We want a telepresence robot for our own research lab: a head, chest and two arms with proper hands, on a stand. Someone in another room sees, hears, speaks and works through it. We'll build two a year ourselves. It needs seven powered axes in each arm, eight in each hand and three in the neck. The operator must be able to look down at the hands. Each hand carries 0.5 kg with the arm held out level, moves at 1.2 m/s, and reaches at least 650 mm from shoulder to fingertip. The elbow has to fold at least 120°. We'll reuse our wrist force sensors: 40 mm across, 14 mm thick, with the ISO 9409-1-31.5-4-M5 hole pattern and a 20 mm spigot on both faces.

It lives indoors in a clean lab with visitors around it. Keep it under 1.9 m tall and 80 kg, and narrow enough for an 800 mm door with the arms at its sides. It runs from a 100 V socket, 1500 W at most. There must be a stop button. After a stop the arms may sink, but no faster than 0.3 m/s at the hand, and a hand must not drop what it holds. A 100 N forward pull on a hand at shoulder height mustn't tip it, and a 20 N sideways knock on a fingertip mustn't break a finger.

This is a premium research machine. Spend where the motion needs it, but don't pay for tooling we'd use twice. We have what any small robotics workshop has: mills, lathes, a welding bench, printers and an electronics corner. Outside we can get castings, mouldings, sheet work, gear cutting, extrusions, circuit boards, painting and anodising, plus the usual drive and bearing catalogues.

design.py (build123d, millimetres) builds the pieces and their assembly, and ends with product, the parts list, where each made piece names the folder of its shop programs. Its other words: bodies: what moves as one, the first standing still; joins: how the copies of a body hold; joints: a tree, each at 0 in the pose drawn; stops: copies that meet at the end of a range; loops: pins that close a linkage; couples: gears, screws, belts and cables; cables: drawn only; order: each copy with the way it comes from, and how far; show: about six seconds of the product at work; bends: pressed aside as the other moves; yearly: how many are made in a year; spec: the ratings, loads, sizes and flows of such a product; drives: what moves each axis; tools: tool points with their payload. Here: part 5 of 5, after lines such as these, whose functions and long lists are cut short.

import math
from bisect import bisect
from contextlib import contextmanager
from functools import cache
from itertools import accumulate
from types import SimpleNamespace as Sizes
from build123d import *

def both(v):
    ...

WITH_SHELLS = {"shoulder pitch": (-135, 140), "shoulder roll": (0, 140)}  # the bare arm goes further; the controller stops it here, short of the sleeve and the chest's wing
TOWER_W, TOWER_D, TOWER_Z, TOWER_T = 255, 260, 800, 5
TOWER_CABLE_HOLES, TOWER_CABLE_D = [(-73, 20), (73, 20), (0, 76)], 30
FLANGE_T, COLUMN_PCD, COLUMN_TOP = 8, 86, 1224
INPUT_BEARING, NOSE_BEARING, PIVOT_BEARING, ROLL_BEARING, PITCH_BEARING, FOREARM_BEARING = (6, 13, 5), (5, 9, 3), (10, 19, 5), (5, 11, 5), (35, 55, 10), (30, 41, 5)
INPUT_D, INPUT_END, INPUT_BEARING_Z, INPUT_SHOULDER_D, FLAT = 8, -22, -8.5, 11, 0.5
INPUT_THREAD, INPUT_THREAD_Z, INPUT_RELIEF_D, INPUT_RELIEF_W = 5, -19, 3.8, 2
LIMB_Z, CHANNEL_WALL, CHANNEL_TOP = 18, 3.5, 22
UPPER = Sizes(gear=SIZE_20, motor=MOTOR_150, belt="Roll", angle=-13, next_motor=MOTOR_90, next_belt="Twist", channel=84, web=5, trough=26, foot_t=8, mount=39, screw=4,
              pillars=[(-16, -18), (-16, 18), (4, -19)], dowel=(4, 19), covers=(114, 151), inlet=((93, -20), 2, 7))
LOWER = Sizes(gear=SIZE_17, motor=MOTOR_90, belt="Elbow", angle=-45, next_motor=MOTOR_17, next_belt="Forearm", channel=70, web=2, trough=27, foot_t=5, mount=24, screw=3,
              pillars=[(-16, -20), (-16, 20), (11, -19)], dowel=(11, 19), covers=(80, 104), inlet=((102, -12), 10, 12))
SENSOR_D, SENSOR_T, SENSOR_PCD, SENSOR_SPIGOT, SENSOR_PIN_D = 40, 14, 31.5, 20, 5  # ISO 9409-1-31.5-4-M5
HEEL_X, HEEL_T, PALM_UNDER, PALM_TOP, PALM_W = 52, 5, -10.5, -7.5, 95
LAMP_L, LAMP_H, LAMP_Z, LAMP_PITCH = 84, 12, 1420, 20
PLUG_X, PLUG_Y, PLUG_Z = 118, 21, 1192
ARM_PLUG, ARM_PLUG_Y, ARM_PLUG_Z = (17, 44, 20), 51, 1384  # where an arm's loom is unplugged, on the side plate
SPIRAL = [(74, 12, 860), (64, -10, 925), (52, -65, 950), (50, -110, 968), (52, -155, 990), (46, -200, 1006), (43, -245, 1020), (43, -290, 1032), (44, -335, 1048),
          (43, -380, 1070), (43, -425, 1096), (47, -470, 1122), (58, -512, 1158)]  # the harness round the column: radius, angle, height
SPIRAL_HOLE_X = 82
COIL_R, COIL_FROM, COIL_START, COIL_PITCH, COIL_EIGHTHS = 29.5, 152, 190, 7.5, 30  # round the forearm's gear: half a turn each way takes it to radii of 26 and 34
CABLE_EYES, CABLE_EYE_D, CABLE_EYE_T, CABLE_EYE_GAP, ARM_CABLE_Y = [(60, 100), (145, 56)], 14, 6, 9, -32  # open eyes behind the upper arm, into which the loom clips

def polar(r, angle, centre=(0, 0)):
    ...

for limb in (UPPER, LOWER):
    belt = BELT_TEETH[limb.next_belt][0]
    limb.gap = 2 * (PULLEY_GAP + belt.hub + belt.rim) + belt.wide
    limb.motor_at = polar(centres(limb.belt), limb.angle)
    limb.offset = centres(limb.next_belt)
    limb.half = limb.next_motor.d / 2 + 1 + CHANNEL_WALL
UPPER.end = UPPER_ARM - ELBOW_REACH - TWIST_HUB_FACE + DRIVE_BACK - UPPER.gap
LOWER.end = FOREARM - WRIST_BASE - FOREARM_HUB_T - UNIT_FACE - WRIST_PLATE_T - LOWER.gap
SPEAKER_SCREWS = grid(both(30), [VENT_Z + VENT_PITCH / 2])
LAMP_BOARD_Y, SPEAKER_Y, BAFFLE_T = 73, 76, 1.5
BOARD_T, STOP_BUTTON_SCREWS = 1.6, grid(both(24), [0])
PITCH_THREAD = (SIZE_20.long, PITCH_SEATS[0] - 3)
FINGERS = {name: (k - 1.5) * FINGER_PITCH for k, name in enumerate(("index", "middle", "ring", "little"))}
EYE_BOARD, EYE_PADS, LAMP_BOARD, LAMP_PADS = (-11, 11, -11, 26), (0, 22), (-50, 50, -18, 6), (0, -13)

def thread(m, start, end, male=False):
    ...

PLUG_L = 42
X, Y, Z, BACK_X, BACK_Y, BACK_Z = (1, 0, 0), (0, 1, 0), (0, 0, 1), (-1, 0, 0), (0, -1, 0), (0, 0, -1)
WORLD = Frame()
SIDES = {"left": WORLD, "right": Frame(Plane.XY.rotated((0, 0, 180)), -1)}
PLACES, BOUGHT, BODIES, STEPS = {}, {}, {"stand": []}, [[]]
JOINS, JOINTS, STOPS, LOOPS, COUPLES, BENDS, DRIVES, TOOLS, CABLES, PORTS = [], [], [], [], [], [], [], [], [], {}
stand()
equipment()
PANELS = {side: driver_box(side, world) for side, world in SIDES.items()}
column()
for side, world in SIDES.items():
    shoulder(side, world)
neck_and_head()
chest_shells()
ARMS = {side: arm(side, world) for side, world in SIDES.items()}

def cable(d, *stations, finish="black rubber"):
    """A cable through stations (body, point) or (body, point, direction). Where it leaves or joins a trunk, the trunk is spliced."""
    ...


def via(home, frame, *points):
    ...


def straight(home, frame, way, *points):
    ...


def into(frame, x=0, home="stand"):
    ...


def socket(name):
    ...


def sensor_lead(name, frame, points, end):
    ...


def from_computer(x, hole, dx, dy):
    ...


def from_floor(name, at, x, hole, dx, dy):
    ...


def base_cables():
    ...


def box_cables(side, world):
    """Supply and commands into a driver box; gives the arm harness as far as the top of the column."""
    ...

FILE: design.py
def arm_cables(side, world):
    f, (upper, fork, lower, bracket, cross, palm) = ARMS[side], (f"{side} {n}" for n in ("upper arm", "elbow fork", "forearm", "wrist bracket", "wrist cross", "hand"))
    connector, (wide, long, high) = PORTS[f"{side} arm connector"], ARM_PLUG
    window = straight("stand", world, X, (43, 3, ARM_PLUG_Z))
    chest = straight("stand", connector, Z, (0, 0, high)) + via("stand", world, (135, 52, 1385), (177, 71, 1376))
    eyes = [straight(upper, f.upper, X, (x, ARM_CABLE_Y, z)) for x, z in CABLE_EYES]
    shoulder_loop = via("stand", world, (190, 92, 1342), (185, 108, 1272)) + via(f"{side} yoke", world, (202, 152, 1254), (227, 177, 1292), (248, 139, 1328)) + via(upper, f.upper, (15, -30, 112))
    elbow_loop = via(upper, f.upper, (186, -30, 68), (226, -22, 104)) + via(fork, f.elbow, (0, 114, 26), (-54, 98, 64), (-58, 42, 98)) + via(lower, f.lower, (18, -22, 102), (70, -13, 96))  # slack for half a turn of the upper arm each way
    inside = via(lower, f.lower, (102, -11, 63), (120, -7, 52))
    coil = [(lower if k < COIL_EIGHTHS - 3 else bracket, f.lower.point(COIL_FROM + COIL_PITCH * k / 8, *polar(COIL_R, COIL_START + 45 * k, (0, LIMB_Z)))) for k in range(COIL_EIGHTHS + 1)]
    wrist_in = via(bracket, f.pitch, (109, 21, 39), (99, 30, 23), (84, 30, 11))
    cable(9, *box_cables(side, world), *via("stand", world, (7, 0, 1345)), *window, *straight("stand", connector, Y, (0, -wide / 2, high - 5)))
    cable(10, *chest, *shoulder_loop, *eyes[0])
    cable(9.5, *eyes[0], *via(upper, f.upper, (102, -32, 79)), *eyes[1])
    cable(8, *eyes[1], *elbow_loop, *inside)
    cable(7, inside[1], *via(lower, f.lower, (137, -17, 47), (149, -27, 33)), *coil, *wrist_in)
    cable(4, *window, *via("stand", world, (112, 6, 1378), (140, 48, 1350), (144, 54, 1295), (142, 40, 1252)), socket(f"{side} shoulder pitch"))
    cable(4, shoulder_loop[-1], *via(upper, f.upper, (18, -8, 85)), socket(f"{side} shoulder roll"))
    cable(4, *eyes[0], *via(upper, f.upper, (86, -22, 88)), *straight(upper, f.upper, BACK_Z, (*UPPER.inlet[0], 68)), socket(f"{side} upper arm twist"))
    cable(4, elbow_loop[-2], *via(lower, f.lower, (4, -50, 100), (9, -62, 81)), socket(f"{side} elbow"))
    cable(3, inside[1], *via(lower, f.lower, (110, -8, 45), (90, -17, 46)), socket(f"{side} forearm twist"))
    cable(3, wrist_in[1], *via(bracket, f.pitch, (92, 31, 33), (88, 24, 44)), socket(f"{side} wrist pitch"))
    under = via(cross, f.tilted, (-29, 13, -60), (-31, 17, -43))
    wrist_loop = via(bracket, f.pitch, (64, 33, 37), (51, 53, 45), (60, 98, 30), (46, 113, 21), (25, 107, 11)) + via(cross, f.tilted, (4, -31, -57))
    heel = via(palm, f.grip, (40, -2, -36))
    cable(6.5, wrist_in[2], *wrist_loop, *heel)
    cable(3, wrist_loop[-1], *via(cross, f.tilted, (-15, 8, -67)), *under, socket(f"{side} wrist roll"))
    sensor_lead(f"{side} shoulder pitch", world, [(110.5, 1.5, 1355.5), (94, 8, 1355.5), (82, 26, 1368)], *straight("stand", connector, Y, (14, -wide / 2, high / 2)))
    sensor_lead(f"{side} shoulder roll", f.upper.turn(UPPER.angle), [(39.5, -0.5, 38.5), (34, -0.5, 54), (36.5, 0, 65)], socket(f"{side} shoulder roll"))
    sensor_lead(f"{side} upper arm twist", f.upper, [(227.5, -34.5, 18), (217, -36, 18), (205, -35, 18), (196, -37, 20), (184, -44, 22), (172, -44.5, 24), (140, -41, 28), (112, -37, 34), (99, -26, 42)], socket(f"{side} upper arm twist"))
    sensor_lead(f"{side} elbow", f.lower.turn(LOWER.angle), [(32, 0, 33), (30, 0.5, 57), (36, -19, 68), (49, -24.5, 69.5)], socket(f"{side} elbow"))
    sensor_lead(f"{side} forearm twist", f.pitch, [(92, 17.5, 35), (90, 27, 24)], wrist_in[2])
    sensor_lead(f"{side} wrist pitch", f.pitch, [(20, 0, 27.5), (18, 0, 8), (18, 7, 2), (15, 19, 1.5), (17, 24, -1.5), (38, 25, -2), (62, 27, -1.5), (74, 28, 3)], wrist_in[2])
    sensor_lead(f"{side} wrist roll", f.tilted, [(-3.5, 63, -27.5), (-14, 58, -44), (-26, 42, -52)], under[0])
    cable(3, *heel, *straight(palm, f.grip, Z, (HEEL_X - SENSOR_T / 2, 0, -SENSOR_D / 2)))
    for name, y in FINGERS.items():
        home, port = PORTS[f"{side} {name}"]
        edge = math.copysign(23 + abs(y) / 10, y)
        cable(2, *heel, *via(palm, f.grip, (48, 0.8 * edge, -24), (51, edge, -6), (61, edge, 6)), (home, port.point(0, 0, 11) + f.grip.way(0, 0.2 * (edge - y), 4)), socket(f"{side} {name}"))
    cable(2, *heel, *via(palm, f.grip, (60, -8, -36), (69, -4, -27)), socket(f"{side} spread"))
    cable(2, *heel, *via(palm, f.grip, (55, 6, -33), (61, 4, -22)), socket(f"{side} thumb opposition"))
    cable(2, *heel, *via(palm, f.grip, (39, -16, -52), (38, -37, -55), (44, -47, -39)), socket(f"{side} thumb swing"))  # the thumb's leads hang slack for its opposition
    home, port = PORTS[f"{side} thumb curl"]
    cable(2, *heel, *via(palm, f.grip, (48, -12, -58), (57, -36, -69), (65.5, -56, -55)), *via(home, port, (-1, 13, -3), (-0.3, 5.5, 2.5)), socket(f"{side} thumb curl"))
    x, y = TOWER_CABLE_HOLES[2]
    cable(7, *from_computer(24 * world.hand, int(world.hand > 0), -10 * world.hand, 4), *via("stand", world, (16, 40, 620)), *straight("stand", world, Z, (6, y - 4, TOWER_Z)), *via("stand", world, (5, 62, 940), (5, 60, 1150), (30, 78, 1196), (81, 83, 1197), (113, 77, 1140), (117, 39, 1122)),
          *straight("stand", world, Z, (PLUG_X, PLUG_Y, PLUG_Z - PLUG_L)), finish="white plastic")
    cable(7, *straight("stand", world, Z, (PLUG_X, PLUG_Y, PLUG_Z + 14)), *via("stand", world, (114, 32, 1240), (98, 52, 1295)), *straight("stand", connector, BACK_X, (long / 2, 0, high - 5)), finish="white plastic")


def head_cables():
    rise = straight("stand", WORLD, Z, (0, 9, 690), (0, 9, COLUMN_TOP)) + via("stand", WORLD, (0, 30, 1330), (0, 56, 1387))
    cable(8, *from_floor("Neck driver", -30, 8, 1, -8, -10), *via("stand", WORLD, (14, 0, 580)), *rise, socket("neck pan"))
    cable(5, rise[2], *via("stand", WORLD, (-40, 16, 1385), (-74, 10, 1410), (-76, 2, 1470)), *via("neck", WORLD, (-83, -12, 1507), (-75, -12, 1530), (-64, 7, 1539), (-38, 49, 1528)), socket("neck tilt"))
    right = via("stand", WORLD, (74, 14, 1410), (76, 8, 1480)) + via("neck link", WORLD, (68, 12, 1522), (48, 18, 1560))
    cable(4, rise[2], *via("stand", WORLD, (40, 20, 1385)), *right, socket("neck roll"))
    spiral = [("stand", Vector(*polar(r, angle), z)) for r, angle, z in SPIRAL]
    breakout = via("stand", WORLD, (-87, -54, 1311), (-78, -46, 1385))
    cable(12, *from_computer(-8, 0, 0, -10), *via("stand", WORLD, (-8, -22, 580), (30, -2, 690)), *straight("stand", WORLD, Z, (*TOWER_CABLE_HOLES[1], TOWER_Z)), *spiral,
          *via("stand", WORLD, (-SPIRAL_HOLE_X, -6, 1200), (-110, -31, 1246)), *breakout)
    cable(3, *from_floor("Logic supply", 20, -52, 0, -12, -2), *via("stand", WORLD, (-66, -10, 620)), *straight("stand", WORLD, Z, (*TOWER_CABLE_HOLES[0], TOWER_Z)), *via("stand", WORLD, (-82, 6, 860), (-84, -4, 905), (-68, -8, 952)), spiral[4])
    cable(3, breakout[1], *via("stand", WORLD, (-72, -30, 1398), (-48, -34, 1404), (-14, -50, 1407)), *straight("stand", WORLD, BACK_Y, (LAMP_PADS[0], BOARD_T - LAMP_BOARD_Y, LAMP_Z + LAMP_PADS[1])))
    cable(3, breakout[0], *via("stand", WORLD, (-62, -66, 1345), (-25, -54, 1350)), *straight("stand", WORLD, BACK_Y, (0, 10 + BAFFLE_T - SPEAKER_Y, SPEAKER_SCREWS[0][1])))
    crown = via("head", WORLD, (52, 24, 1590))
    cable(5, breakout[1], *via("stand", WORLD, (-62, -26, 1402), (0, -36, 1394), (60, -14, 1398), (76, 0, 1440), (78, 0, 1485)), *via("head", WORLD, (70, 6, 1524), (52, 24, 1562)), *crown)
    for side in both(1):
        over = via("head", WORLD, (25, 26, 1618), (-40, 20, 1616)) * (side < 0)
        for name in ("camera", "eye board", "microphone"):
            _, port = next(PORTS[name, k] for k in both(1) if PORTS[name, k][1].point().X * side > 0)
            cable(2.5, *crown, *over, ("head", port.point(0, 0, 16)), into(port, 0, "head"))


base_cables()
for side, world in SIDES.items():
    arm_cables(side, world)
head_cables()


# ======== Materials and finishes of the made pieces

STEEL, ALLOY, SHEET, NYLON = "mild steel S235", "aluminium 6061-T6", "aluminium 5052-H32", "PA12"
ANODISED, SILVER, STAND_GREY = "black anodised", "#d2d2d0 paint", "#a4a5a8 paint"


def sided(*names):
    return [f"{name} {side}" for name in names for side in "LR"]


MADE = {(STEEL, STAND_GREY): ["Leg", "Cross rail", "Side rail", "Tower post", "Tower cross rail", "Tower side rail", "Foot plate", "Toe plate", "Deck plate", "Floor plate", "Tower plate", "Shelf rail"],
        (STEEL, "black paint"): ["Column foot", "Column tube", "Pedestal tube", "Pedestal ring", "Column head"],
        (SHEET, STAND_GREY): ["Driver panel", "Driver cover"],
        (ALLOY, ANODISED): ["Side plate", "Top plate", "Pitch barrel", "Roll housing", "Elbow housing", "Roll bearing ring", "Elbow bearing ring", "Roll clamp disc", "Elbow clamp disc", "Shoulder yoke", "Elbow fork",
                            "Shoulder belt case", "Elbow belt case", "Wrist bracket", "Twist motor mount", "Forearm motor mount", "Steel belt pulley", "Belt shoe", "Hand fork", "Motor clamp", "Knuckle clamp", "Thumb clamp",
                            "Finger carrier", "Driven carrier", "Proximal link", "Distal link", "Thumb link", "Thumb end",
                            "Speaker baffle", "Turntable", "Neck post", "Neck link", "Head frame", *sided("Upper arm frame", "Forearm frame", "Twist case", "Forearm case", "Wrist cross", "Palm", "Thumb base", "Opposition clamp")],
        ("aluminium 7075-T6", "aluminium"): ["Pitch shaft", "Roll hub", "Elbow hub", "Twist hub", "Forearm hub"],
        ("stainless steel 303", "stainless steel"): ["Input shaft", "Elbow input shaft", "Pivot pin"],
        ("stainless steel 304", "stainless steel"): ["Finger coupler", "Spread bar", "Bearing retainer"],
        ("phosphor bronze", "bronze"): ["Clutch hub", "Knuckle cheek", "Thumb base cheek", "Thumb link cheek", "Thumb end cheek"],
        (NYLON, SILVER): ["Chest front", "Chest back", "Crown"],
        (NYLON, "#8e8b86 paint"): ["Jaw shell"],
        (NYLON, "#35312e paint"): ["Visor"],
        (NYLON, "#1e1e20 paint"): ["Shoulder sleeve", "Shoulder cap", "Wrist outer cover", "Wrist inner cover", "Hand cover", "Pitch belt guard",
                                  *sided("Upper arm cover", "Upper arm liner", "Elbow inner shell", "Elbow outer shell", "Forearm bottom", "Forearm top", "Wrist hood", "Steel belt guard")],
        (NYLON, "#ded8c8 plastic"): ["Fingertip"],
        ("rubber NR", "#ded8c8 plastic"): ["Finger pad"],
        ("acrylic", "#1c2428 plastic"): ["Lamp window"],
        ("acrylic", "clear"): ["Eye window"],
        ("FR4", "black plastic"): ["Lamp board", "Eye board"],
        ("FR4", "green plastic"): ["Hand driver board"]}


def folder(piece):
    return piece.lower().replace(" ", "_")


def copies(piece):
    shape = BOUGHT[piece][0]() if piece in BOUGHT else globals()[f"make_{folder(piece)}"]()
    return [place * shape for place in PLACES[piece]]


if __name__ == "__main__":
    assembly = Compound(children=[
        *copies("Deck plate"),  # Deck plate
        *copies("Clinch nut M4"),  # Clinch nut M4
        *copies("Leg"),  # Leg
        *copies("Cross rail"),  # Cross rail
        *copies("Side rail"),  # Side rail
        *copies("Shelf rail"),  # Shelf rail
        *copies("Floor plate"),  # Floor plate
        *copies("Toe plate"),  # Toe plate
        *copies("Foot plate"),  # Foot plate
        *copies("Tower plate"),  # Tower plate
        *copies("Tower post"),  # Tower post
        *copies("Tower cross rail"),  # Tower cross rail
        *copies("Tower side rail"),  # Tower side rail
        *copies("Grommet 44"),  # Grommet 44
        *copies("Grommet 30"),  # Grommet 30
        *copies("Foot"),  # Foot
        *copies("Foot nut"),  # Foot nut
        *copies("Cap screw M4x8"),  # Cap screw M4x8
        *copies("Toothed washer"),  # Toothed washer
        *copies("Earth nut"),  # Earth nut
        *copies("Motor supply"),  # Motor supply
        *copies("Logic supply"),  # Logic supply
        *copies("Neck driver"),  # Neck driver
        *copies("Contactor"),  # Contactor
        *copies("Stop relay"),  # Stop relay
        *copies("Fuse block"),  # Fuse block
        *copies("Shunt regulator"),  # Shunt regulator
        *copies("Mains filter"),  # Mains filter
        *copies("Computer"),  # Computer
        *copies("Stop button"),  # Stop button
        *copies("Cap screw M4x10"),  # Cap screw M4x10
        *copies("Cable gland"),  # Cable gland
        *copies("Pendant socket"),  # Pendant socket
        *copies("Plug nut"),  # Plug nut
        *copies("Radio receiver"),  # Radio receiver
        *copies("Driver panel"),  # Driver panel
        *copies("Standoff"),  # Standoff
        *copies("Clinch nut M3"),  # Clinch nut M3
        *copies("Grommet 20"),  # Grommet 20
        *copies("Large driver"),  # Large driver
        *copies("Cap screw M3x8"),  # Cap screw M3x8
        *copies("Small driver"),  # Small driver
        *copies("Shorting relay"),  # Shorting relay
        *copies("Braking resistors"),  # Braking resistors
        *copies("Bridging relay"),  # Bridging relay
        *copies("Hand driver board"),  # Hand driver board
        *copies("Cap screw M3x6"),  # Cap screw M3x6
        *copies("Button screw M4x6"),  # Button screw M4x6
        *copies("Driver cover"),  # Driver cover
        *copies("Button screw M3x6"),  # Button screw M3x6
        *copies("Column foot"),  # Column foot
        *copies("Column tube"),  # Column tube
        *copies("Pedestal tube"),  # Pedestal tube
        *copies("Pedestal ring"),  # Pedestal ring
        *copies("Column head"),  # Column head
        *copies("Cap screw M8x16"),  # Cap screw M8x16
        *copies("Side plate"),  # Side plate
        *copies("Bearing 686 outer ring"),  # Bearing 686 outer ring
        *copies("Bearing 686 inner ring"),  # Bearing 686 inner ring
        *copies("Bearing retainer"),  # Bearing retainer
        *copies("Countersunk screw M2x6"),  # Countersunk screw M2x6
        *copies("Input shaft"),  # Input shaft
        *copies("Wave generator 20"),  # Wave generator 20
        *copies("Countersunk screw M3x6"),  # Countersunk screw M3x6
        *copies("Bearing MR95 outer ring"),  # Bearing MR95 outer ring
        *copies("Bearing MR95 inner ring"),  # Bearing MR95 inner ring
        *copies("Pitch barrel"),  # Pitch barrel
        *copies("Bearing 71907 outer ring"),  # Bearing 71907 outer ring
        *copies("Bearing 71907 inner ring"),  # Bearing 71907 inner ring
        *copies("Pitch shaft"),  # Pitch shaft
        *copies("Preload nut"),  # Preload nut
        *copies("Photo-interrupter 13"),  # Photo-interrupter 13
        *copies("Flexspline 20"),  # Flexspline 20
        *copies("Circular spline 20"),  # Circular spline 20
        *copies("Cap screw M3x14"),  # Cap screw M3x14
        *copies("Input spacer"),  # Input spacer
        *copies("Pulley 3GT 50T bore 6"),  # Pulley 3GT 50T bore 6
        *copies("Set screw M3x3"),  # Set screw M3x3
        *copies("Input nut"),  # Input nut
        *copies("Motor 150 W case"),  # Motor 150 W case
        *copies("Motor 150 W shaft"),  # Motor 150 W shaft
        *copies("Motor 150 W encoder"),  # Motor 150 W encoder
        *copies("Pulley 3GT 16T bore 6"),  # Pulley 3GT 16T bore 6
        *copies("Pitch belt"),  # Pitch belt
        *copies("Pitch belt guard"),  # Pitch belt guard
        *copies("Cap screw M3x10"),  # Cap screw M3x10
        *copies("Arm connector"),  # Arm connector
        *copies("Shoulder sleeve"),  # Shoulder sleeve
        *copies("Cap screw M5x16"),  # Cap screw M5x16
        *copies("Top plate"),  # Top plate
        *copies("Neck servo case"),  # Neck servo case
        *copies("Neck servo output"),  # Neck servo output
        *copies("Cap screw M4x14"),  # Cap screw M4x14
        *copies("Turntable"),  # Turntable
        *copies("Neck post"),  # Neck post
        *copies("Cap screw M3x16"),  # Cap screw M3x16
        *copies("Neck link"),  # Neck link
        *copies("Jaw shell"),  # Jaw shell
        *copies("Insert M3"),  # Insert M3
        *copies("Microphone"),  # Microphone
        *copies("Head frame"),  # Head frame
        *copies("Camera"),  # Camera
        *copies("Cap screw M2x8"),  # Cap screw M2x8
        *copies("Eye board"),  # Eye board
        *copies("Cap screw M2x6"),  # Cap screw M2x6
        *copies("Visor"),  # Visor
        *copies("Eye window"),  # Eye window
        *copies("Crown"),  # Crown
        *copies("Chest front"),  # Chest front
        *copies("Lamp window"),  # Lamp window
        *copies("Lamp board"),  # Lamp board
        *copies("Speaker baffle"),  # Speaker baffle
        *copies("Speaker"),  # Speaker
        *copies("Cap screw M4x20"),  # Cap screw M4x20
        *copies("Chest back"),  # Chest back
        *copies("Harness plug"),  # Harness plug
        *copies("Shoulder yoke"),  # Shoulder yoke
        *copies("Pull dowel"),  # Pull dowel
        *copies("Upper arm frame L"),  # Upper arm frame L
        *copies("Twist motor mount"),  # Twist motor mount
        *copies("Motor 90 W case"),  # Motor 90 W case
        *copies("Motor 90 W shaft"),  # Motor 90 W shaft
        *copies("Motor 90 W encoder"),  # Motor 90 W encoder
        *copies("Countersunk screw M3x8"),  # Countersunk screw M3x8
        *copies("Pulley 2GT wide 18T bore 4"),  # Pulley 2GT wide 18T bore 4
        *copies("Twist case L"),  # Twist case L
        *copies("Dowel 2.5x10"),  # Dowel 2.5x10
        *copies("Elbow input shaft"),  # Elbow input shaft
        *copies("Wave generator 17"),  # Wave generator 17
        *copies("Elbow housing"),  # Elbow housing
        *copies("Bearing CRBT405 outer ring"),  # Bearing CRBT405 outer ring
        *copies("Bearing CRBT405 inner ring"),  # Bearing CRBT405 inner ring
        *copies("Elbow bearing ring"),  # Elbow bearing ring
        *copies("Button screw M2.5x8"),  # Button screw M2.5x8
        *copies("Twist hub"),  # Twist hub
        *copies("Hub seal"),  # Hub seal
        *copies("Potentiometer 17 track"),  # Potentiometer 17 track
        *copies("Potentiometer 17 wiper"),  # Potentiometer 17 wiper
        *copies("Button screw M2.5x10"),  # Button screw M2.5x10
        *copies("Elbow clamp disc"),  # Elbow clamp disc
        *copies("Flexspline 17"),  # Flexspline 17
        *copies("Circular spline 17"),  # Circular spline 17
        *copies("Cap screw M3x12"),  # Cap screw M3x12
        *copies("Pulley 2GT wide 44T bore 6"),  # Pulley 2GT wide 44T bore 6
        *copies("Twist belt"),  # Twist belt
        *copies("Cap screw M4x16"),  # Cap screw M4x16
        *copies("Set screw M3x5"),  # Set screw M3x5
        *copies("Roll housing"),  # Roll housing
        *copies("Bearing RA5008 outer ring"),  # Bearing RA5008 outer ring
        *copies("Bearing RA5008 inner ring"),  # Bearing RA5008 inner ring
        *copies("Roll bearing ring"),  # Roll bearing ring
        *copies("Roll hub"),  # Roll hub
        *copies("Potentiometer 20 track"),  # Potentiometer 20 track
        *copies("Potentiometer 20 wiper"),  # Potentiometer 20 wiper
        *copies("Roll clamp disc"),  # Roll clamp disc
        *copies("Roll belt"),  # Roll belt
        *copies("Shoulder belt case"),  # Shoulder belt case
        *copies("Bearing 6800 outer ring"),  # Bearing 6800 outer ring
        *copies("Bearing 6800 inner ring"),  # Bearing 6800 inner ring
        *copies("Elbow fork"),  # Elbow fork
        *copies("Upper arm cover L"),  # Upper arm cover L
        *copies("Upper arm liner L"),  # Upper arm liner L
        *copies("Grommet 14"),  # Grommet 14
        *copies("Pivot pin"),  # Pivot pin
        *copies("Cap screw M2.5x8"),  # Cap screw M2.5x8
        *copies("Forearm frame L"),  # Forearm frame L
        *copies("Forearm motor mount"),  # Forearm motor mount
        *copies("Motor 17 W case"),  # Motor 17 W case
        *copies("Motor 17 W shaft"),  # Motor 17 W shaft
        *copies("Motor 17 W encoder"),  # Motor 17 W encoder
        *copies("Pulley 2GT narrow 16T"),  # Pulley 2GT narrow 16T
        *copies("Set screw M2x4"),  # Set screw M2x4
        *copies("Forearm case L"),  # Forearm case L
        *copies("Wrist gear case"),  # Wrist gear case
        *copies("Wrist gear output"),  # Wrist gear output
        *copies("Wrist gear input"),  # Wrist gear input
        *copies("Pulley 2GT narrow 24T"),  # Pulley 2GT narrow 24T
        *copies("Forearm hub"),  # Forearm hub
        *copies("Bearing CRBT305 outer ring"),  # Bearing CRBT305 outer ring
        *copies("Bearing CRBT305 inner ring"),  # Bearing CRBT305 inner ring
        *copies("Forearm belt"),  # Forearm belt
        *copies("Elbow hub"),  # Elbow hub
        *copies("Pulley 3GT 40T bore 6"),  # Pulley 3GT 40T bore 6
        *copies("Pulley 3GT 18T bore 4"),  # Pulley 3GT 18T bore 4
        *copies("Elbow belt"),  # Elbow belt
        *copies("Elbow belt case"),  # Elbow belt case
        *copies("Wrist bracket"),  # Wrist bracket
        *copies("Countersunk screw M3x16"),  # Countersunk screw M3x16
        *copies("Photo-interrupter 6"),  # Photo-interrupter 6
        *copies("Potentiometer 8 track"),  # Potentiometer 8 track
        *copies("Potentiometer 8 wiper"),  # Potentiometer 8 wiper
        *copies("Wrist cross L"),  # Wrist cross L
        *copies("Wrist roll belt"),  # Wrist roll belt
        *copies("Steel belt pulley"),  # Steel belt pulley
        *copies("Hand fork"),  # Hand fork
        *copies("Bearing F685 outer ring"),  # Bearing F685 outer ring
        *copies("Bearing F685 inner ring"),  # Bearing F685 inner ring
        *copies("Dowel 5x10"),  # Dowel 5x10
        *copies("Force sensor"),  # Force sensor
        *copies("Button screw M5x10"),  # Button screw M5x10
        *copies("Palm L"),  # Palm L
        *copies("Hand motor case"),  # Hand motor case
        *copies("Hand motor output"),  # Hand motor output
        *copies("Motor clamp"),  # Motor clamp
        *copies("Countersunk screw M2x8"),  # Countersunk screw M2x8
        *copies("Proximal link"),  # Proximal link
        *copies("Tolerance ring"),  # Tolerance ring
        *copies("Clutch hub"),  # Clutch hub
        *copies("Knuckle cheek"),  # Knuckle cheek
        *copies("Finger bush"),  # Finger bush
        *copies("Knuckle clamp"),  # Knuckle clamp
        *copies("Dowel 3x5"),  # Dowel 3x5
        *copies("Distal link"),  # Distal link
        *copies("Dowel 3x18"),  # Dowel 3x18
        *copies("Fingertip"),  # Fingertip
        *copies("Finger pad"),  # Finger pad
        *copies("Finger coupler"),  # Finger coupler
        *copies("Shoulder screw 1.7"),  # Shoulder screw 1.7
        *copies("Countersunk screw M2x14"),  # Countersunk screw M2x14
        *copies("Finger carrier"),  # Finger carrier
        *copies("Countersunk screw M2x10"),  # Countersunk screw M2x10
        *copies("Shoulder screw 3.2"),  # Shoulder screw 3.2
        *copies("Driven carrier"),  # Driven carrier
        *copies("Thumb base L"),  # Thumb base L
        *copies("Thumb clamp"),  # Thumb clamp
        *copies("Thumb link"),  # Thumb link
        *copies("Thumb end"),  # Thumb end
        *copies("Thumb link cheek"),  # Thumb link cheek
        *copies("Thumb end cheek"),  # Thumb end cheek
        *copies("Thumb base cheek"),  # Thumb base cheek
        *copies("Opposition clamp L"),  # Opposition clamp L
        *copies("Shoulder screw 4.2"),  # Shoulder screw 4.2
        *copies("Spread bar"),  # Spread bar
        *copies("Hand cover"),  # Hand cover
        *copies("Shoulder screw 5"),  # Shoulder screw 5
        *copies("Steel belt"),  # Steel belt
        *copies("Belt shoe"),  # Belt shoe
        *copies("Wrist pitch belt"),  # Wrist pitch belt
        *copies("Steel belt guard L"),  # Steel belt guard L
        *copies("Cap screw M2.5x6"),  # Cap screw M2.5x6
        *copies("Wrist hood L"),  # Wrist hood L
        *copies("Wrist outer cover"),  # Wrist outer cover
        *copies("Wrist inner cover"),  # Wrist inner cover
        *copies("Shoulder cap"),  # Shoulder cap
        *copies("Elbow inner shell L"),  # Elbow inner shell L
        *copies("Elbow outer shell L"),  # Elbow outer shell L
        *copies("Forearm bottom L"),  # Forearm bottom L
        *copies("Forearm top L"),  # Forearm top L
        *copies("Upper arm frame R"),  # Upper arm frame R
        *copies("Twist case R"),  # Twist case R
        *copies("Upper arm cover R"),  # Upper arm cover R
        *copies("Upper arm liner R"),  # Upper arm liner R
        *copies("Forearm frame R"),  # Forearm frame R
        *copies("Forearm case R"),  # Forearm case R
        *copies("Wrist cross R"),  # Wrist cross R
        *copies("Palm R"),  # Palm R
        *copies("Thumb base R"),  # Thumb base R
        *copies("Opposition clamp R"),  # Opposition clamp R
        *copies("Steel belt guard R"),  # Steel belt guard R
        *copies("Wrist hood R"),  # Wrist hood R
        *copies("Elbow inner shell R"),  # Elbow inner shell R
        *copies("Elbow outer shell R"),  # Elbow outer shell R
        *copies("Forearm bottom R"),  # Forearm bottom R
        *copies("Forearm top R"),  # Forearm top R
    ])


def on_both(**moves):
    return {f"{side} {joint.replace('_', ' ')}": value for side in SIDES for joint, value in moves.items()}


AT_REST = {drive["joint"]: 0 for drive in DRIVES}
REACH = {**on_both(shoulder_pitch=40, shoulder_roll=22, elbow=-25, wrist_pitch=35, index=-35, middle=-35, ring=-35, little=-35, spread=12, thumb_opposition=-45), "neck tilt": 15}
OFFER = {**REACH, **on_both(forearm_twist=-85, shoulder_roll=14, upper_arm_twist=10, wrist_roll=15), "neck pan": -20}
GRASP = {**OFFER, **on_both(index=5, middle=5, ring=5, little=5, spread=0, thumb_opposition=-10, thumb_curl=-10)}

GREET = {**GRASP, "left shoulder pitch": 75, "left shoulder roll": 45, "left elbow": 10, "left upper arm twist": -30, "left wrist roll": -20,
         **{f"left {name}": -35 for name in FINGERS}, "neck pan": 35, "neck tilt": -8, "neck roll": 12}

product = {
    "name": "Upper-body telepresence humanoid on a stand",
    "yearly": 2,
    "pieces": {**{name: {"folder": folder(name), "material": material, "finish": finish} for (material, finish), names in MADE.items() for name in names},
               **{name: entry for name, (_, entry) in BOUGHT.items()}},
    "bodies": BODIES,
    "joins": JOINS,
    "joints": JOINTS,
    "stops": STOPS,
    "loops": LOOPS,
    "couples": COUPLES,
    "bends": BENDS,
    "drives": DRIVES,
    "tools": TOOLS,
    "cables": CABLES,
    "order": STEPS[0],
    "show": [{"move": {**AT_REST, **pose}, "seconds": seconds} for pose, seconds in ((REACH, 1.5), (OFFER, 1.2), (GRASP, 0.8), (GREET, 1.5), (AT_REST, 1.5))],
    "spec": {"grams": 68000,
             "size": [None, None, 1705], "volts": 100, "watts": 1500},
}
product["pieces"]["Pitch shaft"]["threads"] = [thread(PITCH_BEARING[0], (0, 0, PITCH_THREAD[0]), (0, 0, PITCH_THREAD[1]), True)]
for joint in JOINTS:
    if limits := WITH_SHELLS.get(joint["name"].split(" ", 1)[1]):
        joint["controller_limits"] = list(limits)
for name in ("Input shaft", "Elbow input shaft"):
    product["pieces"][name]["threads"] = [thread(INPUT_THREAD, (0, 0, INPUT_END), (0, 0, INPUT_THREAD_Z), True)]
for name in ("Chest front", "Chest back", "Crown", "Jaw shell"):
    product["pieces"][name]["inside"] = "black paint"
